We need an agricultural spraying quadcopter drone for contractors and bigger growers who treat orchards one day and field crops the next. It carries 45 L, hovers full for seven minutes, and may draw 14 kW doing it. I want 20 L/min at the outlets, with droplet size set from the remote, from fine mist to coarse. The pilot must see how much liquid is left, and the machine must follow terrain and spot trees. It runs on the pack our charging partner sells: 68.4 V, 30 Ah, 13.8 kg, body 130 x 240 mm and 324 mm high, dropped in from above, with its own switch, protection and side latches.

One person has to pack it down without tools to fit 1.5 x 1.2 m of pickup bed, under 1 m high. Two people lift it, so no more than 70 kg empty with the pack in. No single catch working loose may let a rotor swing out of place in flight. Allow 3 g for hard landings, tip-overs and the truck ride; a full tank must stay on the frame. It lives outdoors, gets soaked in spray mix and is hosed down every evening.

Plan on 3,000 a year. It sells in the middle of the market, so cost matters, but not more than a season without breakdowns. We have an assembly hall, a machine shop, a board line and some printers. Around us are the usual suppliers: sheet metal, welding, forging, foundries, extruders, tube benders, plastics and rubber moulders, thermoformers, composites, springs and turned parts.

The designer's answer:

**Lift, and seven minutes of it**

I start from mass. My budget is 57 kg empty with the pack, but counting piece by piece with the wiring gives an estimate nearer 63.5 kg. With 45 kg of liquid I therefore size the lift for 108 kg: 108 x 9.81 / 4 = 265 N a rotor in hover. For climbing and gusts I want 470 N, 1.8 times as much.

The pack holds 68.4 x 30 = 2.05 kWh. Seven minutes at 14 kW takes 1.63 kWh, 80% of it, so the rotors must be large. Blades reaching 711 mm from the shaft give 1,422 mm across. Hover then takes about 1,790 rpm and 16 N m, or 3 kW at each shaft. With 1.2 kW for pumps and nozzles, 14 kW leaves 12.8 kW for the drives. Rotors of 1,200 mm would need some 18% more lifting power, about 16 kW in all, and the same 80% would last only six minutes. Rotors of 1,600 mm would use up the 180 mm or so that now lies between tips, or need longer arms on the truck.

A direct outrunner suits this speed and avoids a gearbox. It is rated at 17 N m against 16 in hover, and gives 38 N m at peak against 28 at 2,400 rpm. The 6% in hover rests on an estimate, so each rotor's share of the load has to be worked out, and the motor's heat measured over seven minutes at full load. Two 6004 bearings have their centres 27 mm apart. Full thrust 30 mm off the axis is 14 N m, or 520 N on each, and the 470 N of thrust comes on top; together that is still a small part of their static rating, about 5 kN each.

The blades are injection moulded in carbon-filled PPA, cored from below at the root so that no section is too thick to pack out. At 2,400 rpm a 275 g blade, centred about 325 mm out, pulls 0.275 x 0.325 x 251² = 5.6 kN. I set the blades on the cone where lift and pull balance, so the neck is mostly pulled and hardly bent.

**Two long arms on each side**

The hinges on one side are 571 mm apart and the arms 750 and 795 mm long, so two folded arms must pass each other. At one height they would collide. Folded down, a 795 mm arm on a hinge 543 mm up would hit the ground. I put the front folds 82 mm above the rear ones; the 53 mm sleeved tubes then lie one over the other with 29 mm between them, in one cradle on each side beam. The front pair folds first.

The arms are bought high-modulus carbon tube, 50 x 44 mm. At the rear sleeve's end, 470 N x 657 mm on 4,900 mm³ makes 63 MPa. Aluminium of the same size would add about a kilogram over the four, and a 40 mm tube with the same wall would have half the stiffness.

At the fold, 470 N x 795 mm is 374 N m. Two 20 mm stub pins, one above and one below, take it as about 5.8 kN each, near 49 MPa in polymer bushes good for 150. Stub pins leave the middle open, so leads and hose cross on the fold axis. The sleeve is an A356 casting in T6.

An undercut stainless hook closes round a hardened post 40 mm from the axis. I allow 70 N m in the plane of the fold, 1.75 kN at the hook. It lets go only when the arm is pushed 2° past open, and a thumb screw against the post prevents that. If the screw works loose, the undercut still holds; if the lever is knocked, screw and undercut hold. A proximity switch reports the hook's position.

**A frame that screws together**

Two extruded 6063 side beams, 30 x 65 mm, tie together two 64 x 70 mm box crossbeams in 6061, whose ends are milled into the hinge forks. At the front they end on extruded risers, which carry that crossbeam 82 mm higher. A welded frame would need straightening before the folds were bored. At 6,000 beams a year a profile die pays, and it gives the bores for the end screws, which only need tapping. Skids are bent 26 mm tube in die-cast sockets.

Each motor stands on an A380 die casting that is tube socket, neck and head in one. The controller lies under its roof, in the rotor's wash. Moulded nylon closes the head, and a finned casting the rear necks.

**Liquid: weighed, held and broken up**

The tank is rotationally moulded HDPE with a 3 mm wall. Blow moulding is faster, but 3,000 a year doesn't need that speed, and loose cores in a rotational mould can form the four undercut niches. The tank rests on four load cells, which give the reading, so nothing else may carry it. Straps would press on the cells. Instead, four slide bolts stand 3 mm clear above 6 mm thick ledges in the niches. Tank, pumps and liquid are about 50 kg; at 3 g upward that is 370 N a bolt. At 33 mm from its screw this makes 12.2 N m on 99 mm³, or 123 MPa in 7075-T6, which yields near 480.

Pressure nozzles on a boom tie droplet size to flow, and the boom must fold too. Spinning discs set it by speed. I hang two under each rear rotor, so only two arms need hoses. At 20 L/min each 56 mm disc flings 5 L/min; its 0.113 N m motor does that up to 16,000 rpm, where one of 0.09 N m would manage only 4. Two bought 12 L/min pumps feed one rear arm each.

**Leads, assembly and service**

Hover draws 205 A through a 300 A floating plug to copper bus plates, and 10 mm² leads run inside the arms. Each arm has its own harness, so it is swapped without cutting a wire; the rear arms' power leads are screwed to the bus plates. The rear hoses slide in a grommet as the arms fold. Boards sit in gasketed boxes, and the leads from outside plug into screw-locked M8 and M12 sockets. Lidar, camera and front radar look ahead for trees; a radar under the frame reads the ground.

Frame and landing gear come first, then beam fittings, battery bay and nose boards. Arms arrive with motors and harnesses fitted and are pinned in; pods and nose are closed. The leak-tested tank drops past its open bolts. The pack goes in and the matched blades go on last. Pulling the pack isolates everything.

**Against the brief**

- 45 L: met; I estimate 58 L to the brim.
- Seven minutes at 14 kW: met on paper at 80% of the pack, but the pack must hold 205 A throughout, and motor and controller together must reach about 86%: 12 kW at the shafts from 14, with the spray off, since 20 L/min would empty the tank in 2.3 minutes. Holding 14 kW while spraying would take about 94%. To be tested.
- 20 L/min: met on paper. Pumps are rated for 24; to be tested through the hoses. With 0.09 N m motors the discs would take only 16 at their top speed, so theirs give 0.09 x 5/4 = 0.113 N m, or 189 W at 16,000 rpm. Flinging alone takes 5/60 x 1,676 x 0.028² = 0.109 N m; a bench run must show that drag fits into the rest and the current below into its limit. At 85% efficiency each draws 3.3 A, and 3.7 A once the pack sags to 60 V, so the controllers' outputs give 4 A. Droplet size follows disc speed; the spectrum is to be tested.
- Liquid reading, terrain and trees: sensors are in place; accuracy to be tested.
- Pack: met, with about 0.5 mm of play a side in its guides.
- Packed size: met, about 1.16 x 0.92 m and 0.86 m high.
- One person, no tools: met on paper, with thumb screws, levers and hand-folded blades; whether fingers alone turn the nylon-patched screws is to be tested.
- One loose catch: met at the latch and at the hinge. One set screw alone would keep each lower pin from dropping out, so a second stands 60° round from it in the same groove; both are thread-locked, and either holds the pin. A broken hook is not covered, so it must pass load and fatigue tests well above 1.75 kN.
- 70 kg: met on paper. The count of 63.5 kg is over my budget but leaves 6.5 kg for what an estimate misses; to be weighed.
- 3 g: the bolts hold, even with only two loaded: 2 x 123 = 246 MPa against 480. The tank's ledges are the weak spot: 3 mm thick, they would see an estimated 20 MPa against a yield near 23 when all four share the load. At the wall's 3 mm, with only two loaded, that would be 40, so they are 6 mm thick: a quarter in bending, 10 MPa. More powder and oven time would thicken the whole tank, at 3 kg for its roughly 1 m² of wall, so the mould must build up the ledges alone; trial mouldings must show that it can. Ledges, tank guides, landing gear, cradles and the pack's latches need drop and road tests.
- Wet and hosing: the pod covers' ribs would hold back up to 14 mm of water, so five 10 mm holes lie across their feet, and the rearmost pocket also empties where hose and lead come in. The pods are rolled 5°, and that pocket's lowest corner lies 13 mm beyond its outlet: 13 x tan 5° = 1.1 mm stays there, and less in the others. Draining and sealing are to be tested. What spray mix and sun do to seals, plastics and coatings, and where aluminium meets carbon or stainless steel, isn't shown; that takes soak, corrosion and weathering tests.
- 3,000 a year: the processes suit it. Cost: not costed; parts have to be quoted and assembly timed.
- A season without breakdowns: open. The buyer has yet to say how many flying hours that is; an endurance run must then cover them.

Some weak spots remain, and one need is missed: no switch watches the tank bolts. They are on the pre-flight list, but one left open could shed the tank, so each needs a switch that blocks take-off, wired in with the nearest arm's lock sensor, as the hub has no socket left. Where it sits, how its lead runs, and how two switches share one input so that a broken lead also blocks take-off have to be worked out. With standard fibre the arm's first mode is estimated near 24 Hz, and empty hover turns at about 23, hence matched blades. To clear hover's 23 to 30 Hz by a fifth, that mode must lie at 36, which takes (36/24)² = 2.25 times the stiffness. The tubes are of dearer high-modulus fibre for it, and a shake test must show whether the fold gives too much for that to suffice. Any give at all brings the mode below 36, so the fold's stiffness has to be worked in and the tube's wall thickened to match. Nylon would soften when soaked, so the blades are of carbon-filled PPA, which is stiffer and takes up less water, at a higher price. I still assume no flutter margin for a soaked blade at top speed, and nothing flies before a whirl test.

The switches on the tank bolts are not yet in the model that follows. Nor are M12 plugs on the leads to the inner discs: these are still drawn as M8, which doesn't fit the controllers' M12 outputs. Both hold up its release.

design.py (build123d, millimetres) builds the pieces and their assembly, and ends with product, the parts list, where each made piece names the folder of its shop programs. Its other words: bodies: what moves as one, the first standing still; joins: how the copies of a body hold; joints: a tree, each at 0 in the pose drawn; stops: copies that meet at the end of a range; followers: pushed along until they touch; springs: their two ends; order: each copy with the way it comes from, and how far; show: about six seconds of the product at work; bends: pressed aside as the other moves; carries: the load of its use; yearly: how many are made in a year; spec: the ratings, loads, sizes and flows of such a product; drives: what moves each axis; tools: tool points with their payload; balances: it walks, flies, swims or balances; harnesses: wires and cables with their ends, holds and runs, cut to length. Part 1 of 5:

FILE: design.py
"""Agricultural spraying quadcopter: 45 L tank, four folding arms, four rotary mist nozzles. The nose points to -x."""
import math
from collections import namedtuple
from functools import cache

from build123d import *


X, Y, Z = Vector(1, 0, 0), Vector(0, 1, 0), Vector(0, 0, 1)
SIDES = (-1, 1)
CUT, KEEP = Mode.SUBTRACT, Mode.INTERSECT
PITCH = {3: 0.5, 4: 0.7, 5: 0.8, 6: 1, 8: 1.25, 10: 1.5, 12: 1.75}  # ISO 261 coarse

# Folds and arms
FRONT_X, FRONT_Z, REAR_X, REAR_Z, HINGE_Y = -296, 625, 275, 543, 256
FRONT_ARM, REAR_ARM = 750, 795  # fold axis to rotor axis
SWEEP, DIHEDRAL, MOTOR_ROLL, FOLD = 47, 1, 5, 131.8
TUBE_D, TUBE_WALL, TUBE_START, TUBE_SHORT = 50, 3, 52, 194
SLEEVE_D, SLEEVE_START, SLEEVE_END, SLEEVE_SCREW = 58, 30, 138, 112
DOUBLER_D, DOUBLER_END = 53, 308  # bonded over the tube from the sleeve to where the cradle grips it
EAR_IN, EAR_OUT, PIN_D, PIN_GROOVE = 10, 27.3, 20, (17.5, 6.4, 18)  # 6.3 kN on each stub pin at 400 N m; height, width and diameter of its groove
HINGE_BUSH = (23, 30, 1.5, 7.5)  # seat, flange, its thickness, length
POST, POST_D = (2, -40), 10  # stop and catch post: along the arm, toward the fold
LATCH_PIVOT, LATCH_SPRING, LATCH_WEB, LATCH_GAP, LATCH_T, LATCH_OPEN = 48, 92, -62, 13.2, 3, 11
SPRING_SEAT, RIVET_D, RIVET_GRIP, STOP_SCREW_L, PIN_SCREW_L, PIN_KEEPER = -39, 6, 20, 25, 12, 60  # the lower pin's second screw stands so far round from its first
HOOK_R, HOOK_WRAP, OVERTRAVEL, STOP_SCREW_TURN = 5.2, 35, -2.05, 650  # the hook reaches round the post, and lets go only with the arm pushed past open

# Frame
CROSS_IN, CROSS_OUT, CROSS_H, CROSS_FLANGE = -24, 40, 70, 7  # faces toward and away from the tank, from the fold axis
CROSS_WALLS, FORK_DEPTHS = (3.5, 5), (43, 60)
CABLE_SLOT = (8, 112, 32, 68)  # x, y, width, length
BULKHEAD_Y = 160
BEAM_Y, BEAM_Z, BEAM_W, BEAM_H, DUCT_H, DUCT_L = 195, 510, 30, 65, 24, 340
BEAM_L = REAR_X - FRONT_X + 2 * CROSS_IN
BEAM_X = (FRONT_X + REAR_X) / 2
BEAM_PORTS = [(9 * s, z) for s in SIDES for z in (30, 55)]
BEAM_BOLT_Z, CRADLE_BOLT, DUCT_SCREW, CLIP_X = 42.5, 8, 140, 205
LOOM_CLIP_X, LOOM_EYE = 222, (-13, -9.1)
CELL_BUTTON, CELL_SCREWS, TANK_GUIDE_X, RISER_WALL = 150, (218, 232), 186, 15
TANK_LATCH_X, TANK_LATCH_W, TANK_LATCH_T, TANK_LATCH_TRAVEL = 105, 32, 5, 20
TANK_LATCH_REACH, TANK_LATCH_PINS, TANK_LATCH_DETENT = 41, 8, 10  # from the side beam's centre line its tip, its screw and its pin; its detent from its own
SHOULDER_SCREW, SHOULDER_THREAD, LATCH_PIN_L, GLIDE_T = (8, 6), (6, 11), 16, 0.8  # shoulder and thread, each across and long
DETENT_D, DETENT_L, DETENT_COLLAR, DETENT_BALL, DETENT_NOTCH = 6, 7, (6.5, 1), 5, 4
BEAM_ROOF = 17  # a hole so deep goes through into the side beam's hollow
RISER_PORTS, RISER_DOWEL, DOWEL_D, DOWEL_L = [(17.5 * s, 0) for s in SIDES], (-19.5, 9.5), 5, 12
CRADLE_W, CRADLE_DEPTH, CRADLE_SEATS, CRADLE_REACH, LINER_T = 38, 64, (38, 120), 52, 4
AERIAL_AT = 14
BUNDLE_D, DUCT_BUNDLE_D, HOSE_D, LOCK_LEAD_X, SLIT = 13.5, 15, 12, (18, 23), 0.6
BUNDLE_ASIDE, HOSE_ASIDE = -5, 11  # in a rear arm the hose runs beside the harness, on the outside of the fold

# Landing gear
LEG_X, LEG_Z, RAKE, SPLAY = (-299, 288), REAR_Z - CROSS_H / 2, 14.5, 6
LEG_BOLTS = [(17 * a, 19.5 * b) for a in SIDES for b in SIDES]
RISER_H = FRONT_Z - REAR_Z
SKID_D, SKID_WALL, SKID_R, FOOT_IN, HUMP, HUMP_H = 26, 2, 55, 270, 177, 90
SKID_H = (LEG_Z - SKID_D / 2) / math.cos(math.radians(SPLAY))
SOCKET_L, SOCKET_FLOOR, SOCKET_BOLT, SOCKET_FLANGE, SOCKET_LAND = 52, 9, 38, 6, 26.1
SOCKET_BORE = SKID_D + 0.15  # bored, for a bonded leg
TEE_AT, CROSS_TUBE_D, TEE_FLOOR, TEE_BOLTS = (216, 313), 22, 19, (18, 37)  # down the front and the rear leg
TEE_LEAN = math.degrees(math.asin(math.cos(math.radians(RAKE)) * math.sin(math.radians(SPLAY))))

# Motor pod, from the point where tube and rotor axes cross
POD_TOP, POD_CREASE, POD_BOTTOM, BAND_DRAFT, TUB_DRAFT, POD_VENT_Z = 68, 36, -42, 3, 2, 48
# Facets: bearing from the arm's line, and reach at the deck, the crease and the floor
POD_FACETS = [(0, 76, 91, 61), (36, 76, 89, 62), (65, 76, 83, 59), (90, 75, 80, 55), (115, 72, 81, 57), (142, 62, 87, 66), (180, 54, 76, 70)]
POD_SEAM = [(-4, 27), (16, POD_CREASE)]  # it steps up toward the tip
BUMPER_AT, BUMPER = 65, [(-24, 30, 63, 22, 1, 17), (6, 30, 93, 25, 1, 17), (50, 30, 94.5, 26.5, 1, 17)]
BUMPER_CAP = [(20, 30, 94.5, 26.5, 1, 17), (39, 30, 93.5, 25.5, 1, 17), (47, 30, 74, 22, 1, 17)]
NECK_W, NECK_R, NECK_ROOF, NECK_SEAM, NECK_TAPER, NECK_DRAFT, NECK_FRONT = 80, 16, 31, -14, -168, 1.2, -75
POD_MOUTH, TUBE_PEG, TUBE_BOSS, PEG_TURNS = -252, -243, 30.5, (0, -132, 132)
BELLY_DEPTH, FIN_DEPTH, FIN_PITCH, FINS, TONGUE_W, TONGUE_TOP = 36, 50, 14, 7, 36, -27
COWL_W, COWL_Z, COWL_END = 86, (-10, 48), -192
MOUNT_WALL, DECK_T, NECK_WALL, POD_WALL, POD_RIB_H = 2.5, 4.5, 3, 2.2, 14
POD_DRAINS, POD_DRAIN_D = [(0, 18), (142, 18), (-142, 18), (90, 42), (-90, 42)], 10  # bearing and reach; each lies across a rib and drains both its sides
POD_SCREWS = [(x, y * s, z) for (x, y), (_, z) in zip(((-29, 60), (58, 40)), POD_SEAM) for s in SIDES]
BELLY_SCREWS = [(x, 32 * s, NECK_SEAM) for x in (-161, -91) for s in SIDES]
ESC_SCREWS = [(x, 16 * s) for x in (-146, -98) for s in SIDES]
ESC_TOP, ESC_ENDS, ESC_PORTS, PHASE_X = NECK_ROOF - NECK_WALL, (-160, -50), ((-124, 15), (-61, 15)), 48
LAMP_X, LAMP_SCREWS, LAMP_LEAD = -180, (3, 20), -17
CARRIER_SCREWS = [(20 * a, 20 * b) for a in SIDES for b in SIDES]
STATOR_BORE, STATOR_D, STATOR_Z, CARRIER_TOP = 70, 138, (80, 104), 107
SHAFT_D, BEARING_D, BEARING_W = 20, 42, 12  # bearing 6004
BELL_D, RING_BORE, RING_Z, BELL_SEAT, BELL_TOP, VENTS = 150, 140, 71, 109, 119, 12
HUB_SCREWS = [(15 * a, 15 * b) for a in SIDES for b in SIDES]
BLADE_PIVOT, ROOT_T, ROOT_R, PLATE_T, STRAP_T, BUSH_D = 48, 12, 23, 10, 6, 16
CLAMP_R, WAVE_GAP = 20, 0.7  # the wave washer takes up the 0.3 by which the root's stack scatters
BUSH_L = ROOT_T + 2 + WAVE_GAP
BLADE_Z = BELL_TOP + PLATE_T + 1 + ROOT_T / 2
ROOT_LAND = 1 - ROOT_R  # the gate is trimmed flush here
ROOT_SKIN, ROOT_RIB, ROOT_GRID, ROOT_SWEEP = 4.8, 3, 21, 3.5  # eye and neck are cored out from below
# Flutes along the neck: where each starts and ends, and the skin over it
FLUTES, FLUTE_W = [((7.5, -13.5), (95, -12), 3), ((9, -6.5), (115, -3.5), 4.2), ((11.5, 0.7), (130, 5), 4.7), ((8, 7.8), (130, 13), 4.3), ((6.5, 14), (120, 21), 4)], 3
BLADE_FOLD = (-141.3, 148.7)  # until an edge meets the eye of the other blade
# From the pivot: span, chord, thickness, pitch angle, lead of the section, rise. No solid section is thicker than one shot packs out
# The rise is the cone on which thrust and centrifugal pull balance, so that the neck is pulled and hardly bent.
BLADE = [(4, 43, 10.6, 0, 0, 0), (45, 50, 11.6, 5, -1, -0.5), (100, 74, 8.1, 13, -8, 0.3), (165, 93, 6.3, 15, -12, 1), (250, 97, 6.3, 13.5, -11, 5), (345, 90, 6.2, 11.5, -9, 10),
         (440, 78, 6.1, 9.5, -7, 17), (530, 64, 6, 8, -6, 24), (600, 50, 5.2, 7, -7, 29), (640, 36, 3.6, 7, -11, 32), (663, 14, 1.8, 7, -19, 31)]
BLADE_STRETCHES = (0, 3, 8, 10)  # rows that bound the neck, the working length and the tip
# Poles of a section's upper side from the leading to the trailing edge: share of the chord, and of the thickness at the neck and in the aerofoil
FOIL_POLES, FOIL_FROM, CAMBER, EDGE_LAND = [(0, 0, 0), (0.02, 1.3, 1.4), (0.25, 1.1, 1.1), (0.5, 0.4, 1.2), (0.55, 2.1, 0), (1, 0, 0)], 120, 0.035, 1

# Nozzle, from the top of its stalk
NOZZLES = (Pos(-242, 0, -38) * Rot(0, 2, 0), Pos(0, 0, POD_BOTTOM) * Rot(0, 0, 180))  # inner and outer, on the pod
STALK_L, CUP_END, CUP_D, BOX_X, BOX_TOP, LEAD_X = 112, -208, 68, 54, -46, 40
STALK_SCREWS, CUP_SCREWS, MOTOR_SCREWS = [(0, 9.5 * s) for s in SIDES], [(0, 22.5 * s) for s in SIDES], [(12.5 * s, 0) for s in SIDES]
RING_SCREWS = [(26.5 * math.cos(math.radians(a)), 26.5 * math.sin(math.radians(a))) for a in (50, 180, 310)]
FEED_Z, DISC_D, DISC_Z, TEETH = -214, 56, -227, 24
VALVE_Z, CUP_RIBS = -84, 10
STALK_WALL, FEED_BORE = 2.2, 4.8

# Tank. Rows: z, front x, rear x, half width, front and rear corner
TANK_WALL, TANK_SEAT, TANK_PARTING, TANK_FLOOR = 3, 592, 612, 268
SHOULDERS = [(TANK_SEAT, -243, 264, 197, 46, 40), (TANK_PARTING, -252, 273, 205, 50, 44), (692, -248, 269, 201, 49, 43), (742, -168, 222, 172, 26, 26)]
HOPPER = [(TANK_FLOOR, -163, -12, 84, 25, 25), (292, -184, 16, 130, 42, 38), (345, -215, 66, 161, 58, 52), (400, -233, 119, 164, 62, 56), (488, -235, 205, 167, 62, 60), (700, -239, 230, 171, 62, 60)]
BELLY_R, SADDLE_Z, SADDLE_R, SADDLE_FOOT, SADDLE_ENDS = 46, 719, 52, 628, ((-44, -108), (56, 140))  # its ends at its foot and at the top of the humps
FILLER, NECK_D, NECK_TOP, MOUTH_D, CAP_D = (23, -60), 160, 775, 136, 200
NECK_RING_H, LUG_IN, LUG_OUT, LUG_SPAN, CAP_TURN, CAP_GAP = 14, 79, 84, 30, 35, 3.4  # bayonet of the cap
GASKET_BORE, GASKET_T = 145, 5  # closed-cell foam, squeezed 32%
SHOULDER_PADS, SUMP_X, SUMP_D = (-172, 200), -55, 25
TANK_FLOAT, NICHE_Y, NICHE_W, NICHE_DRAFT, LEDGE_T = 3, 148, 48, 2, 6  # the tank lifts so far before its ledges meet the latches; floor and width of their niches; the ledges are built up inward
RECESS = Plane((-178, 0, 400), x_dir=-Y, z_dir=-X.rotate(Axis.Y, -2))  # floor of the hollow in the tank's front
TANK_INSERTS = [(38 * s, v) for s in SIDES for v in (-88, 112)]  # in blind pockets: the wetted wall stays whole
INSERT_D, INSERT_L = 10, 10
CARRIER_SLOT, CARRIER_WASHER_T = (11, 7.5), 2  # under heavy washers, these take up the scatter of the tank's shrinkage
CARRIER_T, CARRIER_KNEE, PUMP_SLOPE, PUMP_Y, PUMP_SCREWS = 3, -122, 23, 58, (22, 52)
METER_V, SPRAY_V, SPRAY_BOARD = 70, -24, (84, 84)

# Nose. Rows of the housing: distance forward, lowest and highest z, half width, lower and upper corner
PLATE_X, NOSE_PLATE_T, NOSE_DEPTH = FRONT_X - CROSS_OUT, 5, 113  # the camera on the plate's tongue rings over 105 Hz, clear of the blades' 60 to 80
HOUSING = [(0, 519, 659, 169, 14, 14), (34, 521, 657, 166, 15, 15), (62, 533, 651, 120, 15, 22)]
HOUSING_SCREWS = [(z, 152 * s) for z in (538, 640) for s in SIDES]
COVER_SCREWS = [(z, y * s) for z, y in ((568, 37), (634, 48)) for s in SIDES]
PLATE_SCREWS = (-125, -70, 70, 125)
HOOD_Z = FRONT_Z + CROSS_H / 2
NOSE_PLAN = [(-489, 0), (-489, 44), (-462, 74), (-387, 101), (-298, 92), (-280, 74), (-280, 0)]  # cover and hood meet flush on this outline
CHEEK_LEANS, CHEEK_EDGE = (8, 11, 15), [(-440, 541), (-412, 594)]  # of front, corner and cheek; the rear edge is cut away low down
HOOD_SLOPES, BROW = [(20, 52), (19, 52), (16, 50), (12, 48), (14, 56), (20, 58)], 2  # for each side, the height of its skirt and the lean above that
HOOD_SCREWS = [(x, 60 * s) for x in (-324, -302) for s in SIDES]
LIDAR_X, LIDAR_Z, LIDAR_D, LIDAR_H = -408, 750, 78, 109
LIDAR_SCREWS = [(19 * a, 19 * b) for a in SIDES for b in SIDES]
ANTENNA_X, ANTENNA_Y, ANTENNA_SCREWS = 7, 146, [(-13, -19), (27, -19)]
HUB_Z, HUB_BOARD, PILOT_Y, PILOT_Z, PILOT_BOARD, STANDOFF, BOARD_T = 555, (256, 54), -70, 573, (80, 60), 8, 1.6
DAMPERS, DAMPER_H, BALLAST_T = [(26 * a, 16 * b) for a in SIDES for b in SIDES], 8, 3  # 135 g on 4 x 0.3 N/mm: 15 Hz, under the rotors' 30 and 60
LINK_Z, LINK_SLOT, LINK_PLUG = 556, (21, 8), 13  # the flight board's lead passes from box to box
VISION_Y, VISION_Z, VISION_BOX, VISION_SCREWS, VISION_PORTS = 95, 589, (90, 54, 28), [(50 * s, 0) for s in SIDES], (24, 6, -10, -24)
CAMERA_Z, CAMERA_SCREWS = 509, [(x, 30 * s) for x in (-425, -385) for s in SIDES]
RADAR_WINDOW, RADAR_PROUD = [(551, 21, 5), (653, 36, 5)], 1.5  # height, half width, corner

# Sealed boxes and their screw-locked sockets
LID_WALL, SEAL_T, SEAL_GAP, EAR_TOP, SOCKET_SHOULDER, SOCKET_MOUTH = 2, 3, 2, 4.5, 16, 27  # closed-cell foam, squeezed 33%
SOCKETS = {"Signal socket": ("M8 4", 8, 13), "Pump socket": ("M12 4", 12, 17), "Power socket": ("M12 power", 12, 19)}  # plug, barrel, body; IEC 61076-2
Port = namedtuple("Port", "socket at nets")


def can(supply, bus):
    """Pins 1 to 4 in the order of CiA 303-1. The buses: Motors, Flight, Sensors, Payload."""
    return supply, f"CANH_{bus}", "GND", f"CANL_{bus}"


def hub_row(n):
    """From the outer end inward: front motor, front lock, antenna, load cells, rear motor, rear lock, and battery (left) or ground radar (right)."""
    lock = lambda k: ("+12V_S", None, "GND", f"LOCK{k}")
    return [can(f"PWM{n + 1}", "M"), lock(n + 1), can("+12V_G", "F"), can("+12V_S", "S"), can(f"PWM{n + 3}", "M"), lock(n + 3), can(("PACK_IN", "+12V_R")[n], "S")]


HUB_PORTS = {"J1": Port("Power socket", (-27, 12), ("VBAT", None, "GND", None)), "J2": Port("Power socket", (0, 12), can("VPACK", "P")), "J4": Port("Pump socket", (27, 12), can("VVISION", "F")),
             **{f"J{10 * (n + 1) + k}": Port("Signal socket", (s * (110.5 - 17 * k), -12), nets) for n, s in enumerate(SIDES) for k, nets in enumerate(hub_row(n))}}
SPRAY_PORTS = {"J1": Port("Power socket", (-30, 18), can("VPACK", "P")), "J4": Port("Signal socket", (30, 18), ("+12V", "FLOW1", "GND", "FLOW2")),
               **{f"J{k + 1}": Port("Pump socket", (u, -18), (f"VPUMP{k}", f"PWM{k}", "GND", f"TACH{k}")) for k, u in ((1, 30), (2, -30))}}
LINK_NETS = ("+12V_F", "+12V_F", "GND", "GND", "CANH_F", "CANL_F", "CANH_M", "CANL_M", "PWM1", "PWM2", "PWM3", "PWM4")

# Battery bay
PACK_X, PACK, PACK_Z, PACK_SEAT = 338, (130, 240, 324), 322, 585
GUIDE_L, GUIDE_PORTS, GUIDE_SCREWS = 84, [(375, 136), (445, 136)], [(140, -17), (140, 17)]
BLADE_X, BUS_T, BUS_LEVELS, BUS_FINGERS, BUS_Y = 326, 2, (494, 483), ((308, 272), (290, 254)), 38  # plus, minus
SOCKET_SCREWS = [(x, 58 * s) for x in (262, 300) for s in SIDES]
BUS_COVER_SCREWS = [(240, 0), (326, -58), (326, 58)]

Hole = namedtuple("Hole", "at along d depth thread sink ream", defaults=(0, 0, False))


def tan(degrees):
    return math.tan(math.radians(degrees))


def level(z):
    return Plane.XY.offset(z)


def outline(points, plane=Plane.XY):
    """A face through the corners (u, v) or (u, v, radius)."""
    corners, ends, edges = [Vector(p[0], p[1]) for p in points], [], []
    for k, (p, here) in enumerate(zip(points, corners)):
        back, on = (corners[k - 1] - here).normalized(), (corners[(k + 1) % len(points)] - here).normalized()
        r, half = p[2] if len(p) > 2 else 0, math.radians(back.get_angle(on)) / 2
        ends.append((here + back * r / math.tan(half), here + (back + on).normalized() * (r / math.sin(half) - r), here + on * r / math.tan(half)) if r else (here,))
    for before, corner in zip(ends[-1:] + ends, ends):
        if (before[-1] - corner[0]).length > 1e-6:
            edges.append(Edge.make_line(before[-1], corner[0]))
        if len(corner) > 1:
            edges.append(Edge.make_three_point_arc(*corner))
    if sum(a.cross(b).Z for a, b in zip(corners, corners[1:] + corners)) < 0:
        return outline(points[::-1], plane)
    return plane * Face(Wire(edges))


def oblong(u0, u1, v0, v1, r=0, plane=Plane.XY):
    return outline([(u0, v0, r), (u1, v0, r), (u1, v1, r), (u0, v1, r)], plane)


def mirrored(half):
    """The corners of an outline that is symmetric about its u axis."""
    return [*half, *((p[0], -p[1], *p[2:]) for p in half[::-1])]


def crosswise(side, half=150):
    """A side view of (x, z), drawn out to both sides."""
    return Solid.extrude(outline(side, Plane.XZ.offset(half)), Y * 2 * half)


def lengthwise(half, x0, x1):
    """One half of a symmetric section of (y, z), drawn out along x."""
    return Solid.extrude(outline([*half, *((-p[0], *p[1:]) for p in half[::-1])], Plane.YZ.offset(x0)), X * (x1 - x0))


def peg(at, along, d, length, draft=0, mode=Mode.ADD):
    """A round boss or hole that narrows by its draft along its length."""
    plane = Plane(at, z_dir=along)
    add(Solid.make_cone(d / 2, d / 2 - length * tan(draft), length, plane) if draft else Solid.make_cylinder(d / 2, length, plane), mode=mode)


def pocket(mouth, depth, draft, r=1.2):
    """A drafted hollow along z, rounded at its floor."""
    room = Solid.extrude_taper(mouth, Z * depth, draft)
    add(room.fillet(r, room.edges().group_by(Axis.Z)[-(depth > 0)]), mode=CUT)


def turned(profile, mode=Mode.ADD, at=(0, 0)):
    """A profile of (radius, z) revolved about an upright axis."""
    revolve(Pos(*at) * outline(profile, Plane.XZ), Axis((*at, 0), Z), mode=mode)


def tapped(at, along, d, thread, through=False):
    return Hole(at, along, d, thread + (2.5 if through else 3) * PITCH[d], thread + 2 * PITCH[d] * through)


def drill(holes):
    tools = []
    for h in holes:
        r = (h.d - PITCH[h.d] if h.thread else h.d) / 2
        wall = [(h.sink / 2, 0), (h.d / 2, (h.sink - h.d) / 2)] if h.sink else [(h.d / 2, 0)]
        wall += [(h.d / 2, h.thread), (r, h.thread)] if h.thread else []
        profile = outline([(0, 0), *wall, (r, h.depth), (0, h.depth + 0.6 * r)], Plane.XZ)
        tools.append(Plane(h.at, z_dir=h.along) * Solid.revolve(profile, 360, Axis.Z))
    add(tools, mode=CUT)


def facets(rows):
    """The planes, facing out, of a body lofted through eight-cornered rows."""
    rings = [[Vector(x, y, z) for x, y in mirrored([(x1, w - b), (x1 - b, w), (x0 + a, w), (x0, w - a)])] for z, x0, x1, w, a, b in rows]
    sides = [Plane(low[k], z_dir=(low[k] - low[k - 1]).cross(high[k] - low[k])) for low, high in zip(rings, rings[1:]) for k in range(8)]
    return [Plane((0, 0, rows[0][0]), z_dir=-Z), *sides, level(rows[-1][0])]


def faceted(planes, r, inset=0):
    """The body inside these planes with its edges rounded to r, less a wall of inset."""
    core = Pos(-1500, -1500, -1500) * Solid.make_box(3000, 3000, 3000)
    for plane in planes:
        core = core.split(plane.offset(-r), Keep.BOTTOM)
    return core.offset_3d(None, r - inset, kind=Kind.ARC)


def open_body(planes, r, inset, rim):
    """A faceted body that is cut off square at its rim."""
    return faceted([Plane(Z * (rim - 2 * r), z_dir=-Z), *planes], r, inset).split(level(rim), Keep.TOP)


def blended(body, r):
    """Rounds the sharp edges that adding or cutting a smooth shape has left."""
    normals = {}
    for face in body.faces():
        for edge in face.edges():
            if edge.length > 1e-3:
                normals.setdefault(edge, []).append(face.normal_at(edge @ 0.5))
    return body.solid().fillet(r, [edge for edge, n in normals.items() if n[0].get_angle(n[-1]) > 3])


def bent(line, t, r):
    """The edge view of a sheet of thickness t whose left face follows the line, bent to the inside radius r."""
    points = [Vector(*p) for p in line]
    ways = [(b - a).normalized() for a, b in zip(points, points[1:])]
    near, far = [], []
    for p, a, b in zip(points, ways[:1] + ways, ways + ways[-1:]):
        q, turn = p + (a + b).cross(Z) * (t / (1 + a.dot(b))), a.cross(b).Z
        near.append((p.X, p.Y, 0 if a is b else r if turn > 0 else r + t))
        far.append((q.X, q.Y, 0 if a is b else r + t if turn > 0 else r))
    return near + far[::-1]


def drilled(blank, holes):
    with BuildPart() as piece:
        add(blank)
        drill(holes)
    return piece.part


def other_hand(part):
    with BuildPart() as piece:
        add(part.mirror(Plane.XZ))
    return piece.part


def board_holes(size):
    return [(a * (size[0] / 2 - 5), b * (size[1] / 2 - 5)) for a in SIDES for b in SIDES]


HUB_HOLES = board_holes(HUB_BOARD) + [(34 * s, 5 - HUB_BOARD[1] / 2) for s in SIDES] + [(13.5 * s, HUB_BOARD[1] / 2 - 5) for s in SIDES]


# ---------------------------------------------------------------- Frame

def beam_section():
    """Box with four screw ports, and a skirt on the outer side that hides the duct."""
    w = BEAM_W / 2
    with BuildSketch() as section:
        add(outline([(w, 0, 0.8), (w, BEAM_H, 3), (-w, BEAM_H, 3), (-w, DUCT_H, 1), (w - 2, DUCT_H, 0.5), (w - 2, 0, 0.8)]))
        side = [(3.4, 26, 1), (3.4, 35.6, 5), (12.5, 35.6, 1), (12.5, 49.4, 1), (3.4, 49.4, 5), (3.4, 60, 1)]
        add(outline(side + [(-u, v, r) for u, v, r in side[::-1]]), mode=CUT)
        with Locations(*BEAM_PORTS):
            Circle(2.5, mode=CUT)
    return section.sketch


BEAM_HOLES = [*(Hole((s * BEAM_L / 2, y, z), -s * X, 6, 27, 24) for s in SIDES for y, z in BEAM_PORTS),
              *(Hole((s * CRADLE_BOLT, BEAM_W / 2, BEAM_BOLT_Z), -Y, 5.5, 31) for s in SIDES),
              *(Hole((s * DUCT_SCREW, -BEAM_W / 2, BEAM_BOLT_Z), Y, 2.8, 4) for s in SIDES),
              *(tapped((s * TANK_GUIDE_X, -BEAM_W / 2, BEAM_BOLT_Z), Y, 3, 3, True) for s in SIDES),
              *(Hole((s * CLIP_X, BEAM_W / 2, 9), -Y, 2.8, 4) for s in SIDES),
              *(Hole((s * LOOM_CLIP_X, 0, DUCT_H), Z, 2.8, 4) for s in SIDES),
              *(tapped((s * x, 0, BEAM_H), -Z, 4, 5, True) for s in SIDES for x in CELL_SCREWS),
              *(Hole((s * TANK_LATCH_X, -TANK_LATCH_PINS, BEAM_H), -Z, SHOULDER_THREAD[0], BEAM_ROOF, SHOULDER_THREAD[1] + 2) for s in SIDES),
              *(Hole((s * TANK_LATCH_X, TANK_LATCH_PINS, BEAM_H), -Z, SHOULDER_SCREW[0] - 0.02, BEAM_ROOF, ream=True) for s in SIDES),
              *(Hole((s * TANK_LATCH_X + TANK_LATCH_DETENT, 0, BEAM_H), -Z, DETENT_D - 0.02, 8, sink=DETENT_COLLAR[0] + 2 * DETENT_COLLAR[1], ream=True) for s in SIDES)]


@cache
def make_side_beam():
    with BuildPart() as beam:
        extrude(Plane.YZ * beam_section(), BEAM_L / 2, both=True)
        drill(BEAM_HOLES)
    return beam.part


def crossbeam_room(gap=0):
    h = CROSS_H / 2 - CROSS_FLANGE - gap
    return oblong(CROSS_IN + CROSS_WALLS[0] + gap, CROSS_OUT - CROSS_WALLS[1] - gap, -h, h, 0.6)


def crossbeam_section():
    return oblong(CROSS_IN, CROSS_OUT, -CROSS_H / 2, CROSS_H / 2, 2) - crossbeam_room()


def crossbeam_plan():
    end = [(CROSS_OUT, HINGE_Y - 8, 10), (8, HINGE_Y + 24, 19), (CROSS_IN, HINGE_Y + 24, 24)]
    return outline(mirrored(end))


def fork_windows(wall):
    """Where a side wall is cut back, to leave the two lugs of each fork."""
    h = CROSS_H / 2 - CROSS_FLANGE
    return [oblong(s * (HINGE_Y - FORK_DEPTHS[wall]), s * (HINGE_Y + 45), -h, h, 6, Plane.YZ.offset((CROSS_IN, CROSS_OUT)[wall])) for s in SIDES]


def cable_slots():
    x, y, w, length = CABLE_SLOT
    return [oblong(x - w / 2, x + w / 2, s * y - length / 2, s * y + length / 2, 12, level(-CROSS_H / 2)) for s in SIDES]


POST_AT = Vector(*POST).rotate(Axis.Z, SWEEP) + Y * HINGE_Y
FUSE_Y, FUSE_Z = -100, 18
SENSOR_Y, SENSOR_SCREWS, SENSOR_GAP = 173, [(0, 9.5 * s) for s in SIDES], 1.8  # it drops out at 3.5, when the hook has lifted 1.7 degrees and still holds
SENSOR_FOOT = Plane(Rot(0, 0, -SWEEP) * Location(Plane((CROSS_OUT - CROSS_WALLS[1], SENSOR_Y - HINGE_Y, 0), x_dir=Y, z_dir=-X)))


def crossbeam_holes(front):
    top = CROSS_H / 2
    leg = FRONT_X - LEG_X[0] if front else LEG_X[1] - REAR_X
    holes = []
    for s in SIDES:
        holes += [Hole((0, s * HINGE_Y, top), -Z, HINGE_BUSH[0], 72, ream=True), *(Hole((POST_AT.X, s * POST_AT.Y, e * top), -e * Z, POST_D - 0.02, 9, ream=True) for e in SIDES)]
        for x, y in LEG_BOLTS:
            holes += [Hole((leg + x, s * BEAM_Y + y, top), -Z, 9, 9), Hole((leg + x, s * BEAM_Y + y, -top), Z, 5.5, 9)]
        holes += [Hole((CROSS_OUT, s * SENSOR_Y, z), -X, 3.4, 6) for _, z in SENSOR_SCREWS]
        if front:
            holes += [tapped((x, s * (ANTENNA_Y + y), top), -Z, 4, 7, True) for x, y in ANTENNA_SCREWS]
            holes += [Hole((leg - x, s * BEAM_Y - y, e * top), -e * Z, d, 9) for x, y in RISER_PORTS for e, d in ((1, 10.5), (-1, 6.6))]
            holes += [Hole((leg - RISER_DOWEL[0], s * BEAM_Y - RISER_DOWEL[1], -top), Z, DOWEL_D + 0.1, 9)]
        else:
            holes += [tapped((CROSS_OUT, s * y, z), -X, 5, CROSS_WALLS[1], True) for y, z in GUIDE_SCREWS]
            for y, z in BEAM_PORTS:
                holes += [Hole((CROSS_IN, s * BEAM_Y + y, BEAM_Z + z - REAR_Z), X, 6.6, 5)]
                holes += [Hole((CROSS_OUT, s * BEAM_Y + y, BEAM_Z + z - REAR_Z), -X, 11.5, 6)] if s * y < 0 else []
    if front:
        holes += [tapped((CROSS_OUT, y, z - FRONT_Z), -X, 4, CROSS_WALLS[1], True) for z, y in HOUSING_SCREWS[2:]]
        return holes + [tapped((CROSS_OUT, y, 0), -X, 5, CROSS_WALLS[1], True) for y in PLATE_SCREWS] + [tapped((FRONT_X - x, y, top), -Z, 4, 7, True) for x, y in HOOD_SCREWS]
    return holes + [tapped((x - REAR_X, y, -top), Z, 4, 7, True) for x, y in SOCKET_SCREWS] + [tapped((CROSS_IN, FUSE_Y, FUSE_Z), X, 3, CROSS_WALLS[0], True)]


def crossbeam(front):
    with BuildPart() as beam:
        extrude(Plane.XZ * crossbeam_section(), HINGE_Y + 25, both=True)
        extrude(crossbeam_plan(), CROSS_H, both=True, mode=KEEP)
        extrude(fork_windows(0) + fork_windows(1), 6, dir=X, both=True, mode=CUT)
        extrude(cable_slots(), CROSS_FLANGE + 1, mode=CUT)
        drill(crossbeam_holes(front))
    return beam.part


@cache
def make_front_crossbeam():
    return crossbeam(True)


@cache
def make_rear_crossbeam():
    return crossbeam(False)


JOINT_HOLES = [Hole((y, BEAM_Z + z - REAR_Z, PLATE_T), -Z, 6.6, PLATE_T + 2) for y, z in BEAM_PORTS]


def joint_outline():
    return oblong(-17, 17, -27.4, 27.4, 2)


@cache
def make_joint_plate():
    """Inside the rear crossbeam, it carries the pull of the side beam's screws to the flanges."""
    with BuildPart() as plate:
        extrude(joint_outline(), PLATE_T)
        drill(JOINT_HOLES)
    return plate.part


@cache
def make_tank_guide():
    """Its cone stands 3 from a corner of the hopper, and keeps the tank on the load cells."""
    with BuildPart() as guide:
        turned([(1.7, 0), (12.3, 0), (12, 18.7), (8.7, 22), (8.3, 22), (8, 3.8), (7.2, 3), (1.7, 3)])
    return guide.part


TANK_LATCH_HOLES = [Hole((TANK_LATCH_DETENT, -y, 0), Z, DETENT_NOTCH, TANK_LATCH_T + 2) for y in (0, TANK_LATCH_TRAVEL)]


def tank_latch_outline():
    """The tongue points to -y, and the waisted grip stands out of the beam. The slot ends on the pin when it is shut, and on the screw when it is open."""
    w, edge, r = TANK_LATCH_W / 2, BEAM_W / 2, SHOULDER_SCREW[0] / 2 + 0.1
    side = [(w, -TANK_LATCH_REACH, 4), (w, edge - 2, 3), (w - 7, edge + 5, 4), (w + 1, edge + 12, 2)]
    slot = oblong(-r, r, -TANK_LATCH_PINS - TANK_LATCH_TRAVEL - r, TANK_LATCH_PINS + r, r)
    return outline(side + [(-u, v, radius) for u, v, radius in side[::-1]]) - slot


@cache
def make_tank_latch():
    """A slide bolt on the side beam. Its tongue stands clear over a ledge of the tank, so that the load cells carry all the weight."""
    with BuildPart() as latch:
        extrude(tank_latch_outline(), TANK_LATCH_T)
        drill(TANK_LATCH_HOLES)
    return latch.part


RISER_W = FRONT_X - CROSS_IN - LEG_X[0]
RISER_HOLES = [*(Hole((s * RISER_W, y, BEAM_Z + z - LEG_Z), -s * X, d, RISER_WALL + 1.5) for s, d in ((1, 6.6), (-1, 10.5)) for y, z in BEAM_PORTS),
               *(tapped((x, y, RISER_H), -Z, 6, 15) for x, y in RISER_PORTS), Hole((*RISER_DOWEL, RISER_H), -Z, DOWEL_D - 0.02, 9, ream=True)]


def riser_section():
    with BuildSketch() as section:
        RectangleRounded(2 * RISER_W, 49, 5)
        RectangleRounded(2 * (RISER_W - RISER_WALL), 29, 0.6, mode=CUT)
        with Locations(*LEG_BOLTS):
            Circle(2.8, mode=CUT)
        with GridLocations(12, 47, 2, 2):
            RectangleRounded(9, 12, 2, mode=CUT)
    return section.sketch


@cache
def make_riser():
    with BuildPart() as riser:
        extrude(riser_section(), RISER_H)
        drill(RISER_HOLES)
    return riser.part


def duct_section():
    w = BEAM_W / 2
    return outline(bent([(-w, 49), (-w, 2), (w - 3.7, 2), (w - 3.7, DUCT_H - 0.5)], 1.5, 0.8))


DUCT_HOLES = [Hole((s * x, -BEAM_W / 2 - 1.5, BEAM_BOLT_Z), Y, d, 3) for s in SIDES for x, d in ((CRADLE_BOLT, 11), (DUCT_SCREW, 4.8))]


@cache
def make_duct():
    with BuildPart() as duct:
        extrude(Plane.YZ * duct_section(), DUCT_L / 2, both=True)
        drill(DUCT_HOLES)
    return duct.part


def grommet(face, holes, slit):
    with BuildPart() as pad:
        extrude(face, 10)
        for x, d in holes:
            peg((x, 0, 0), Z, d, 10, mode=CUT)
        extrude(slit, 10, mode=CUT)
    return pad.part


@cache
def make_duct_grommet():
    """Slit toward the open side of the duct, where the harness is laid in."""
    return grommet(oblong(-13.15, 13.15, -11, 11, 1), [(0, DUCT_BUNDLE_D)], oblong(-SLIT / 2, SLIT / 2, 0, 12))


@cache
def make_beam_grommet():
    """The slit opens for lugs and plugs, and leads to a small hole for the lock sensor's lead."""
    return grommet(crossbeam_room(), [(0, BUNDLE_D), (LOCK_LEAD_X[0], 3)], oblong(-14, LOCK_LEAD_X[0], -SLIT / 2, SLIT / 2))


@cache
def make_tube_grommet():
    """Slit: it is put round the harness and pushed into the tube's end with it."""
    return grommet(Face(Wire.make_circle(TUBE_D / 2 - TUBE_WALL)), [(0, BUNDLE_D)], oblong(-SLIT / 2, SLIT / 2, 0, TUBE_D))


@cache
def make_twin_beam_grommet():
    """The hose slides in its hole as the arm folds."""
    return grommet(crossbeam_room(), [(BUNDLE_ASIDE, BUNDLE_D), (HOSE_ASIDE, HOSE_D + 3), (LOCK_LEAD_X[1], 3)], oblong(-16, LOCK_LEAD_X[1], -SLIT / 2, SLIT / 2))


@cache
def make_twin_tube_grommet():
    return grommet(Face(Wire.make_circle(TUBE_D / 2 - TUBE_WALL)), [(BUNDLE_ASIDE, BUNDLE_D), (HOSE_ASIDE, HOSE_D)], oblong(-TUBE_D, HOSE_ASIDE, -SLIT / 2, SLIT / 2))


@cache
def cradle_moulding():
    """Lies with its back on z = 0; y runs up from the side beam's lower edge."""
    w = CRADLE_W / 2
    with BuildPart() as cradle:
        extrude(oblong(-w, w, 0, 156, 4), CRADLE_DEPTH, taper=0.6)
        for low, high in ((3.4, 77.5), (80.5, 152.6)):
            pocket(oblong(2.2 - w, w - 2.2, low - 0.6, high + 0.6, 2.5, level(CRADLE_DEPTH)), 3.5 - CRADLE_DEPTH, 0.6)
        r = TUBE_D / 2 + LINER_T
        for y in CRADLE_SEATS:
            peg((-w, y, CRADLE_REACH), X, 2 * r, CRADLE_W, mode=CUT)
            extrude(outline([(y - r + 0.1, CRADLE_REACH - 2), (y + r - 0.1, CRADLE_REACH - 2), (y + r + 1.5, CRADLE_DEPTH), (y - r - 1.5, CRADLE_DEPTH)], Plane.YZ), w, both=True, mode=CUT)
        for s in SIDES:
            peg((s * CRADLE_BOLT, BEAM_BOLT_Z, 0), Z, 5.5, 4, mode=CUT)
    return cradle.part


LINER_WRAP = 17  # degrees past the half circle on each side
CRADLE_HOLES = [Hole((0, 0, AERIAL_AT), Y, 5.5, 5)]


@cache
def make_arm_cradle():
    return drilled(cradle_moulding(), CRADLE_HOLES)


def liner_section():
    """A C whose lips, backed by the cradle's mouth, close behind the folded tube."""
    r, mouth = TUBE_D / 2 + LINER_T, CRADLE_DEPTH - CRADLE_REACH
    lip = Vector(DOUBLER_D / 2, 0).rotate(Axis.Z, LINER_WRAP)
    with BuildSketch() as section:
        Circle(r)
        add(outline([(0.1 - r, -2), (r - 0.1, -2), (r + 1.5, mouth), (-r - 1.5, mouth)]))
        Circle(DOUBLER_D / 2, mode=CUT)
        entry = [(lip.X, lip.Y), (DOUBLER_D / 2 + 1, mouth), (2 * r, mouth), (2 * r, 2 * r)]
        add(outline(entry + [(-x, y) for x, y in reversed(entry)]), mode=CUT)
    return section.sketch


@cache
def make_cradle_liner():
    with BuildPart() as liner:
        extrude(liner_section(), CRADLE_W / 2 - 0.5, both=True)
    return liner.part


# ---------------------------------------------------------------- Landing gear

def leg_plane(end, side):
    """At the top of a leg: z up the leg, y square to the skid's plane."""
    return Plane(Pos(LEG_X[end > 0], side * BEAM_Y, LEG_Z) * Rot(side * SPLAY, 0, 0) * Rot(0, -end * RAKE, 0))


def skid_corners():
    top = (LEG_X[1] - LEG_X[0]) / 2
    half = [(top + SOCKET_FLOOR * math.sin(math.radians(RAKE)), SKID_H - SOCKET_FLOOR * math.cos(math.radians(RAKE))), (top + SKID_H * tan(RAKE), 0), (FOOT_IN, 0), (HUMP, HUMP_H)]
    return [(-x, z) for x, z in half] + half[::-1]


def skid_holes():
    holes = []
    for end, tee in zip(SIDES, TEE_AT):
        leg = Plane(Pos(end * (LEG_X[1] - LEG_X[0]) / 2, 0, SKID_H) * Rot(0, -end * RAKE, 0))
        holes += [Hole(leg.from_local_coords((0, -SKID_D / 2, -SOCKET_BOLT)), Y, 5.5, 28), Hole(leg.from_local_coords((-SKID_D / 2, 0, -tee - TEE_BOLTS[0])), leg.x_dir, 6, 28)]
    return holes


@cache
def make_skid():
    with BuildPart() as skid:
        with BuildLine(Plane.XZ) as path:
            FilletPolyline(*skid_corners(), radius=SKID_R)
        with BuildSketch(Plane(path.wire() @ 0, z_dir=path.wire() % 0)):
            Circle(SKID_D / 2)
            Circle(SKID_D / 2 - SKID_WALL, mode=CUT)
        sweep(path=path.wire())
        drill(skid_holes())
    return skid.part


SOCKET_TOP = Plane(leg_plane(1, 1).location.inverse() * Pos(LEG_X[1], BEAM_Y, LEG_Z))
SOCKET_HOLES = [*(tapped(SOCKET_TOP.from_local_coords(p), -SOCKET_TOP.z_dir, 5, SOCKET_FLANGE, True) for p in LEG_BOLTS), Hole((0, -18, -SOCKET_BOLT), Y, 5.5, 38)]


@cache
def leg_socket_casting():
    """z runs up the leg; the flange lies askew, flat under the frame."""
    with BuildPart() as socket:
        peg((0, 0, 8), -Z, 35.5, SOCKET_L + 8, 1)
        extrude(outline([(-7, 8), (-6, -SOCKET_BOLT - 6, 5.5), (6, -SOCKET_BOLT - 6, 5.5), (7, 8)], Plane.XZ), 19, both=True)
        for s in SIDES:
            split(bisect_by=Plane((0, s * 18, 5 - SOCKET_BOLT), z_dir=(s * Y).rotate(Axis.X, -s * 0.6)), keep=Keep.BOTTOM)
        split(bisect_by=SOCKET_TOP, keep=Keep.BOTTOM)
        for depth in (2, 2 - SOCKET_FLANGE):
            extrude(oblong(-25, 25, -27, 27, 7, SOCKET_TOP.offset(-2)), depth, taper=18)
        split(bisect_by=Plane.XZ.offset(-SOCKET_LAND))
        peg((0, 0, -SOCKET_FLOOR), -Z, SKID_D - 1.5, SOCKET_L, -0.6, CUT)
        peg((0, 0, -SOCKET_FLOOR), Z, SKID_D - 3, 20, 1, CUT)
    return socket.part


@cache
def make_leg_socket_a():
    with BuildPart() as socket:
        add(leg_socket_casting())
        peg((0, 0, -SOCKET_FLOOR), -Z, SOCKET_BORE, SOCKET_L, mode=CUT)
        drill(SOCKET_HOLES)
    return socket.part


@cache
def make_leg_socket_b():
    return other_hand(make_leg_socket_a())


TEE_BRANCH = X.rotate(Axis.Y, -TEE_LEAN)

@cache
def make_tee_shell_a():
    """Two bolts draw a pair of these shut round the leg and the cross tube."""
    bolts = (-Z * TEE_BOLTS[0], TEE_BRANCH * TEE_BOLTS[1])
    with BuildPart() as tee:
        peg((0, 0, -34), Z, 33, 68)
        peg((0, 0, 0), TEE_BRANCH, 29, 50)
        extrude(outline([(10, -32), (44, -6), (44, 14), (10, 32)], Plane.XZ), -2.5, taper=3)
        for at in bolts:
            peg(at, Y, 13, 18, 2)
        for way, reach in ((Z, 34), (-Z, 34), (TEE_BRANCH, 50)):
            split(bisect_by=Plane(way * reach, z_dir=way + Y * tan(1)), keep=Keep.BOTTOM)
        split(bisect_by=Plane(Y * 0.2, z_dir=Y))
        peg((0, 0, -34), Z, SKID_D, 68, mode=CUT)
        peg(TEE_BRANCH * TEE_FLOOR, TEE_BRANCH, CROSS_TUBE_D, 32, mode=CUT)
        peg((0, 0, 0), TEE_BRANCH, CROSS_TUBE_D - 3, 32, mode=CUT)
        for at in bolts:
            peg(at + Y * 18, -Y, 5.5, 18, -0.6, CUT)
    return tee.part


@cache
def make_tee_shell_b():
    return other_hand(make_tee_shell_a())


def tee_centre(end, side):
    return leg_plane(end, side).from_local_coords((0, 0, -TEE_AT[end > 0]))


HANGER_Y, RADAR_DROP = 44, 67


def cross_tube_holes(end):
    half = tee_centre(end, 1).Y
    down = (-Z).rotate(Axis.Y, math.degrees(math.atan(tan(RAKE) / math.cos(math.radians(SPLAY)))))
    hangers = [Hole(Y * s * HANGER_Y - down * CROSS_TUBE_D / 2, down, 5.5, 24) for s in SIDES]
    return [Hole((-CROSS_TUBE_D / 2, s * (half - TEE_BOLTS[1]), 0), X, 5.5, 24) for s in SIDES] + hangers * (end > 0)


def cross_tube(end):
    with BuildPart() as tube:
        with BuildSketch(Plane.XZ):
            Circle(CROSS_TUBE_D / 2)
            Circle(CROSS_TUBE_D / 2 - 1.5, mode=CUT)
        extrude(amount=math.floor(tee_centre(end, 1).Y - TEE_FLOOR), both=True)
        drill(cross_tube_holes(end))
    return tube.part


@cache
def make_front_cross_tube():
    return cross_tube(-1)


@cache
def make_rear_cross_tube():
    return cross_tube(1)


HANGER_LINE = [(60, -RADAR_DROP - 12), (60, -CROSS_TUBE_D / 2 - 2.5), (HANGER_Y - 10, -CROSS_TUBE_D / 2 - 2.5)]


@cache
def make_radar_hanger():
    with BuildPart() as hanger:
        extrude(outline(bent(HANGER_LINE, 2.5, 2.5), Plane.YZ), 10, both=True)
        extrude(oblong(-10, 10, -RADAR_DROP - 12, 20, 8, Plane.XZ), 70, both=True, mode=KEEP)
        peg((0, HANGER_Y, 0), -Z, 5.5, 20, mode=CUT)
        for z in (0, 24):
            peg((0, 55, z - RADAR_DROP), Y, 4.5, 10, mode=CUT)
    return hanger.part


# ---------------------------------------------------------------- Battery bay

GUIDE_X, GUIDE_Y = REAR_X + CROSS_OUT, PACK[1] / 2 + 0.6
GUIDE_HOLES = [Hole((GUIDE_X, y, z), X, 5.5, 7) for y, z in GUIDE_SCREWS]


def guide_section():
    x0, x1, y = PACK_X - 0.5, PACK_X + PACK[0] + 0.5, GUIDE_Y
    with BuildSketch() as section:
        add(outline([(GUIDE_X, y, 1), (x0 - 3, y, 1), (x0 - 3, y - 24, 1), (x0, y - 24, 1), (x0, y, 1), (x1, y, 1), (x1, y - 24, 1), (x1 + 3, y - 24, 1), (x1 + 3, y + 3.5, 4),
                     (GUIDE_X + 5, y + 3.5, 4), (GUIDE_X + 5, 150, 1), (GUIDE_X, 150, 1)]))
        for px, py in GUIDE_PORTS:
            add(oblong(px - 1.75, px + 1.75, y + 1, py))
        with Locations(*GUIDE_PORTS):
            Circle(4.5)
            Circle(1.65, mode=CUT)
    return section.sketch


GUIDE_HOLES += [Hole((x, y, s * GUIDE_L / 2), -s * Z, 4, 13, 10) for x, y in GUIDE_PORTS for s in SIDES]


@cache
def make_battery_guide():
    with BuildPart() as guide:
        extrude(guide_section(), GUIDE_L / 2, both=True)
        drill(GUIDE_HOLES)
    return guide.part


COLLAR_Z, PLUG_TOP, TOWER_TOP, TOWER_Y = 504, PACK_SEAT - 1.5, PACK_SEAT - 23.5, 53
PLUG_SCREWS, PLUG_TERMINALS, PLUG_PINS = [(BLADE_X, 47.5 * s) for s in SIDES], (10, 22), 36


COLLAR_W, COLLAR_END, COLLAR_TOPS, COLLAR_LIP = 302, 484, (642, 614, 608), (20, 2.5)


@cache
def collar_skin(inset):
    """A rounded band on a lip; it sweeps up to a bridge that stands over the crossbeam."""
    i, w, (high, middle, low), (lip, out) = inset, COLLAR_W / 2, COLLAR_TOPS, COLLAR_LIP
    plan = lambda e, front: outline(mirrored([(COLLAR_END + e, w + e, 32 + e), (front - e, w + e, 16 + e)]), level(COLLAR_Z - 20))
    side = [(250, 400), (250, high - i), (326 - i / 2, high - i, 16 - i), (356 - i / 2, middle - i, 70 + i), (500, low - i), (500, 400)]
    band = blended(Solid.extrude_taper(plan(-i, 300), Z * 170, 1) & crosswise(side, 170), 11 - i)
    foot = blended(Solid.extrude_taper(plan(out - i, 300), Z * (20 + lip - i), 1), 4 - i)
    bridge = faceted(facets([(560, 278, 330, w - 14, 3, 3), (high - 3, 286, 322, w - 17, 3, 3)]), 8, i)
    return blended(band + [foot, bridge], 1.5).split(level(COLLAR_Z))


def collar_notch():
    """Room for the crossbeam."""
    return crosswise([(260, COLLAR_Z), (332, COLLAR_Z), (326, 588, 4), (266, 588)], 160)


@cache
def make_battery_collar():
    with BuildPart() as collar:
        for x, y in GUIDE_PORTS:
            for s in SIDES:
                peg((x, s * y, PACK_SEAT), Z, 12, 40, -1)
        add(collar_skin(1), mode=KEEP)
        add(collar_skin(0) - collar_skin(2.5))
        extrude(outline(mirrored([(474.5, 128.7, 17), (334, 128.7, 10), (334, 58, 4), (311, 52, 6)]), level(PACK_SEAT)), 60, taper=0.6, mode=CUT)
        add(collar_notch(), mode=CUT)
        for x, y in GUIDE_PORTS:
            for s in SIDES:
                peg((x, s * y, PACK_SEAT + 2.5), Z, 8.2, 50, -1, CUT)
                peg((x, s * y, PACK_SEAT), Z, 4.5, 3, mode=CUT)
    return collar.part


def bus_screws(pole):
    return [(x, 13 * SIDES[pole]) for x in BUS_FINGERS[pole]]


@cache
def make_battery_socket():
    base = LEG_Z - 3
    with BuildPart() as socket:
        extrude(oblong(231, 337, -68, 68, 6, level(base)), 3, taper=2)
        extrude(oblong(GUIDE_X + 0.2, 336.6, -TOWER_Y, TOWER_Y, 4, level(base)), TOWER_TOP - base, taper=0.6)
        for s in SIDES:
            pocket(oblong(GUIDE_X + 3, 333.8, s * 1, s * (TOWER_Y - 2.8), 2.5, level(base)), TOWER_TOP - base - 3, 0.6)
            extrude(oblong(BLADE_X - 1.2, BLADE_X + 1.2, s * 3.7, s * 28.3, 0, level(TOWER_TOP - 3)), 3, mode=CUT)
        for x, y in PLUG_SCREWS:
            peg((x, y, TOWER_TOP - 1), -Z, 7.5, 11, 0.6)
            peg((x, y, TOWER_TOP), -Z, 2.9, 10.5, 0.6, CUT)
        posts = [(p, BUS_LEVELS[pole] + BUS_T) for pole in (0, 1) for p in bus_screws(pole)] + [(p, 472.5) for p in BUS_COVER_SCREWS]
        for (x, y), z in posts:
            peg((x, y, z), Z, 7.5, base - z, -0.6)
            peg((x, y, z), Z, 2.9, min(13, LEG_Z - z - 2), 0.6, CUT)
            if LEG_Z - z > 18:
                peg((x, y, LEG_Z), -Z, 4, LEG_Z - z - 15, 1, CUT)
        for x, y in SOCKET_SCREWS:
            peg((x, y, base), Z, 4.5, 3, mode=CUT)
    return socket.part


def bus_line(pole):
    return [(BUS_FINGERS[pole][1] - 7, BUS_LEVELS[pole] + BUS_T), (BLADE_X - 1, BUS_LEVELS[pole] + BUS_T), (BLADE_X - 1, TOWER_TOP + 16)]


def bus_plate(pole):
    s, z = SIDES[pole], BUS_LEVELS[pole]
    with BuildPart() as plate:
        extrude(outline(bent(bus_line(pole), BUS_T, 2), Plane.XZ.offset(-s * 16)), 12, both=True)
        chamfer(plate.edges().filter_by(Axis.X).group_by(Axis.Z)[-1], 2)
        for y in PLUG_TERMINALS:
            peg((BLADE_X - 1, s * y, TOWER_TOP + 8), X, 5.5, BUS_T, mode=CUT)
        for x in BUS_FINGERS[pole]:
            extrude(oblong(x - 7, x + 7, -BUS_Y - 8, BUS_Y + 8, 3, level(z)), BUS_T)
            for side in SIDES:
                peg((x, side * BUS_Y, z), Z, 6.4, BUS_T, mode=CUT)
        for x, y in bus_screws(pole):
            peg((x, y, z), Z, 4, BUS_T, mode=CUT)
    return plate.part


@cache
def make_plus_bus_plate():
    return bus_plate(0)


@cache
def make_minus_bus_plate():
    return bus_plate(1)


def bus_cover_slots():
    """One for each lead, too narrow for a finger."""
    rim, w, slots = LEG_Z - 3, 5.9, []
    for fingers, z in zip(BUS_FINGERS, BUS_LEVELS):
        foot = w - (rim - z + 8) * tan(3)
        slots += [Solid.extrude(outline([(x - w, rim), (x - foot, z - 8, 3), (x + foot, z - 8, 3), (x + w, rim)], Plane.XZ.offset(75)), Y * 150) for x in fingers]
    return slots


@cache
def make_bus_cover():
    top = LEG_Z - 3
    with BuildPart() as cover:
        extrude(oblong(231, 337, -68, 68, 6, level(top)), 470 - top, taper=2)
        fillet(cover.edges().group_by(Axis.Z)[0], 3.5)
        pocket(oblong(233.5, 334.5, -65.5, 65.5, 3.5, level(top)), 472.5 - top, 2)
        add(bus_cover_slots(), mode=CUT)
        for x, y in BUS_COVER_SCREWS:
            peg((x, y, 470), Z, 4, 3, mode=CUT)
    return cover.part


@cache
def make_bus_seal():
    """Closes the cover's slots; its slits slip over the leads as the cover goes on. y runs down from the rim."""
    rim = LEG_Z - 3
    with BuildPart() as seal:
        extrude(oblong(244, 318, 0, 31, 1), SEAL_T)
        for fingers, z in zip(BUS_FINGERS, BUS_LEVELS):
            for x in fingers:
                peg((x, rim - z + 3.5, 0), Z, 6.5, SEAL_T, mode=CUT)
                extrude(oblong(x - SLIT / 2, x + SLIT / 2, -1, rim - z + 3.5), SEAL_T, mode=CUT)
    return seal.part


# ---------------------------------------------------------------- Fold: x along the arm, y the way it folds

ARM_AXIS = Plane(Rot(0, -DIHEDRAL, 0))
LATCH_END, LATCH_HEEL = 110, -30.5
LATCH_STOP = POST[1] + Vector(LATCH_END - LATCH_PIVOT, LATCH_WEB - POST[1]).rotate(Axis.Z, LATCH_OPEN).Y + 0.88  # the rib meets the latch in its bends
SLEEVE_BORE = TUBE_D + 0.2
HORN, HORN_Z = POST[0] + POST_D / 2 + 1.5, 19.2  # the thumb screw in the upper horn presses the post into the hook: no play, and a second lock
SLEEVE_HOLES = [Hole((LATCH_PIVOT, POST[1], 6), -Z, RIVET_D + 0.1, 14), Hole((LATCH_SPRING, LATCH_STOP, 0), Y, 8.5, SPRING_SEAT - LATCH_STOP),
                tapped((HORN - 0.3, POST[1], HORN_Z), X, 8, 14.5, True), *(tapped((0, 20.5, s * PIN_GROOVE[0]), -Y, 6, 11, True) for s in SIDES),
                tapped(Vector(0, 20.5, -PIN_GROOVE[0]).rotate(Axis.Z, PIN_KEEPER), -Y.rotate(Axis.Z, PIN_KEEPER), 6, 11, True),
                *(tapped(ARM_AXIS.from_local_coords((SLEEVE_SCREW, 0, s * 30.5)), -s * ARM_AXIS.z_dir, 5, 5.5, True) for s in SIDES)]


def sleeve_throat():
    """Harness and hose pass side by side."""
    return Solid.extrude_taper(oblong(-19, 19, -14, 14, 13.5, Plane.YZ.offset(TUBE_START)), -X * 30, 1)


@cache
def sleeve_casting():
    along, r = ARM_AXIS.x_dir, SLEEVE_D / 2
    with BuildPart() as ears:
        plan = [(44, 22), (30, 22), (-17, 19, 16), (-19, 0), (-17, -18, 15), (HORN - 0.5, -22, 3), (HORN + 0.15, -48, 2), (HORN + 14, -48, 2), (HORN + 14.5, -31, 3), (44, -22)]
        extrude(outline(plan), EAR_OUT, both=True)
        lean = 50 * tan(1)
        extrude(outline(mirrored([(50, EAR_OUT - lean), (0, EAR_OUT), (-50, EAR_OUT - lean)]), Plane.YZ), 50, both=True, mode=KEEP)
        extrude(outline(mirrored([(50, EAR_IN + lean), (0, EAR_IN), (-50, EAR_IN + lean)]), Plane.YZ), 50, both=True, mode=CUT)
        extrude(outline(mirrored([(-30, 50), (42, 50)])[:2] + [(43.5, 0)] + mirrored([(-30, 50), (42, 50)])[2:]), 40, both=True, mode=KEEP)
    with BuildPart() as sleeve:
        barrel = [(SLEEVE_START, 0), (SLEEVE_START + 1, r + 1.5, 1.5), (58, r + 1.5), (62, r), (102, r), (105, r + 1.5), (119, r + 1.5), (122, r - 0.5), (SLEEVE_END - 1.7, r - 1), (SLEEVE_END - 1, r - 1.7), (SLEEVE_END, 0)]
        revolve(outline(barrel, ARM_AXIS), Axis((0, 0, 0), along))
        add(ears.part)
        rib = [(34, -24), (38, LATCH_STOP, 4), (116, LATCH_STOP, 3), (128, -24)]
        add(Solid.extrude(outline(rib, level(-7)), Z * 14) & Solid.extrude(outline(mirrored([(-20, 6.3), (-50, 5.7)]), Plane.YZ), X * 140))
        peg(along * TUBE_START, along, TUBE_D - 3.8, SLEEVE_END - TUBE_START, -0.6, CUT)
        add(ARM_AXIS * sleeve_throat(), mode=CUT)
        peg(along * TUBE_START, -along, 44, 13, 8, CUT)
    return sleeve.part


@cache
def make_arm_sleeve_a():
    with BuildPart() as sleeve:
        add(sleeve_casting())
        peg(ARM_AXIS.x_dir * TUBE_START, ARM_AXIS.x_dir, SLEEVE_BORE, 90, mode=CUT)
        peg((0, 0, -30), Z, PIN_D, 60, mode=CUT)
        drill(SLEEVE_HOLES)
    return sleeve.part


@cache
def make_arm_sleeve_b():
    return other_hand(make_arm_sleeve_a())


PIN_GRIP, PIN_HEAD, PIN_R = CROSS_H / 2 + HINGE_BUSH[2] + 0.3, 2.5, PIN_D / 2 - 0.01  # ground to g6; it bears in the whole depth of the ear
GROOVE_ENDS = [PIN_GROOVE[0] + s * PIN_GROOVE[1] / 2 for s in SIDES]
HINGE_PIN = [(0, EAR_IN), (PIN_R - 0.5, EAR_IN), (PIN_R, EAR_IN + 0.5), (PIN_R, GROOVE_ENDS[0]), *((PIN_GROOVE[2] / 2, z) for z in GROOVE_ENDS), (PIN_R, GROOVE_ENDS[1]),
             (PIN_R, PIN_GRIP), (14, PIN_GRIP), (14, PIN_GRIP + PIN_HEAD), (0, PIN_GRIP + PIN_HEAD)]


def key_socket(top, across, depth):
    corners = [(X * across / math.sqrt(3)).rotate(Axis.Z, 60 * k) for k in range(6)]
    extrude(outline([(p.X, p.Y) for p in corners], level(top)), -depth, mode=CUT)
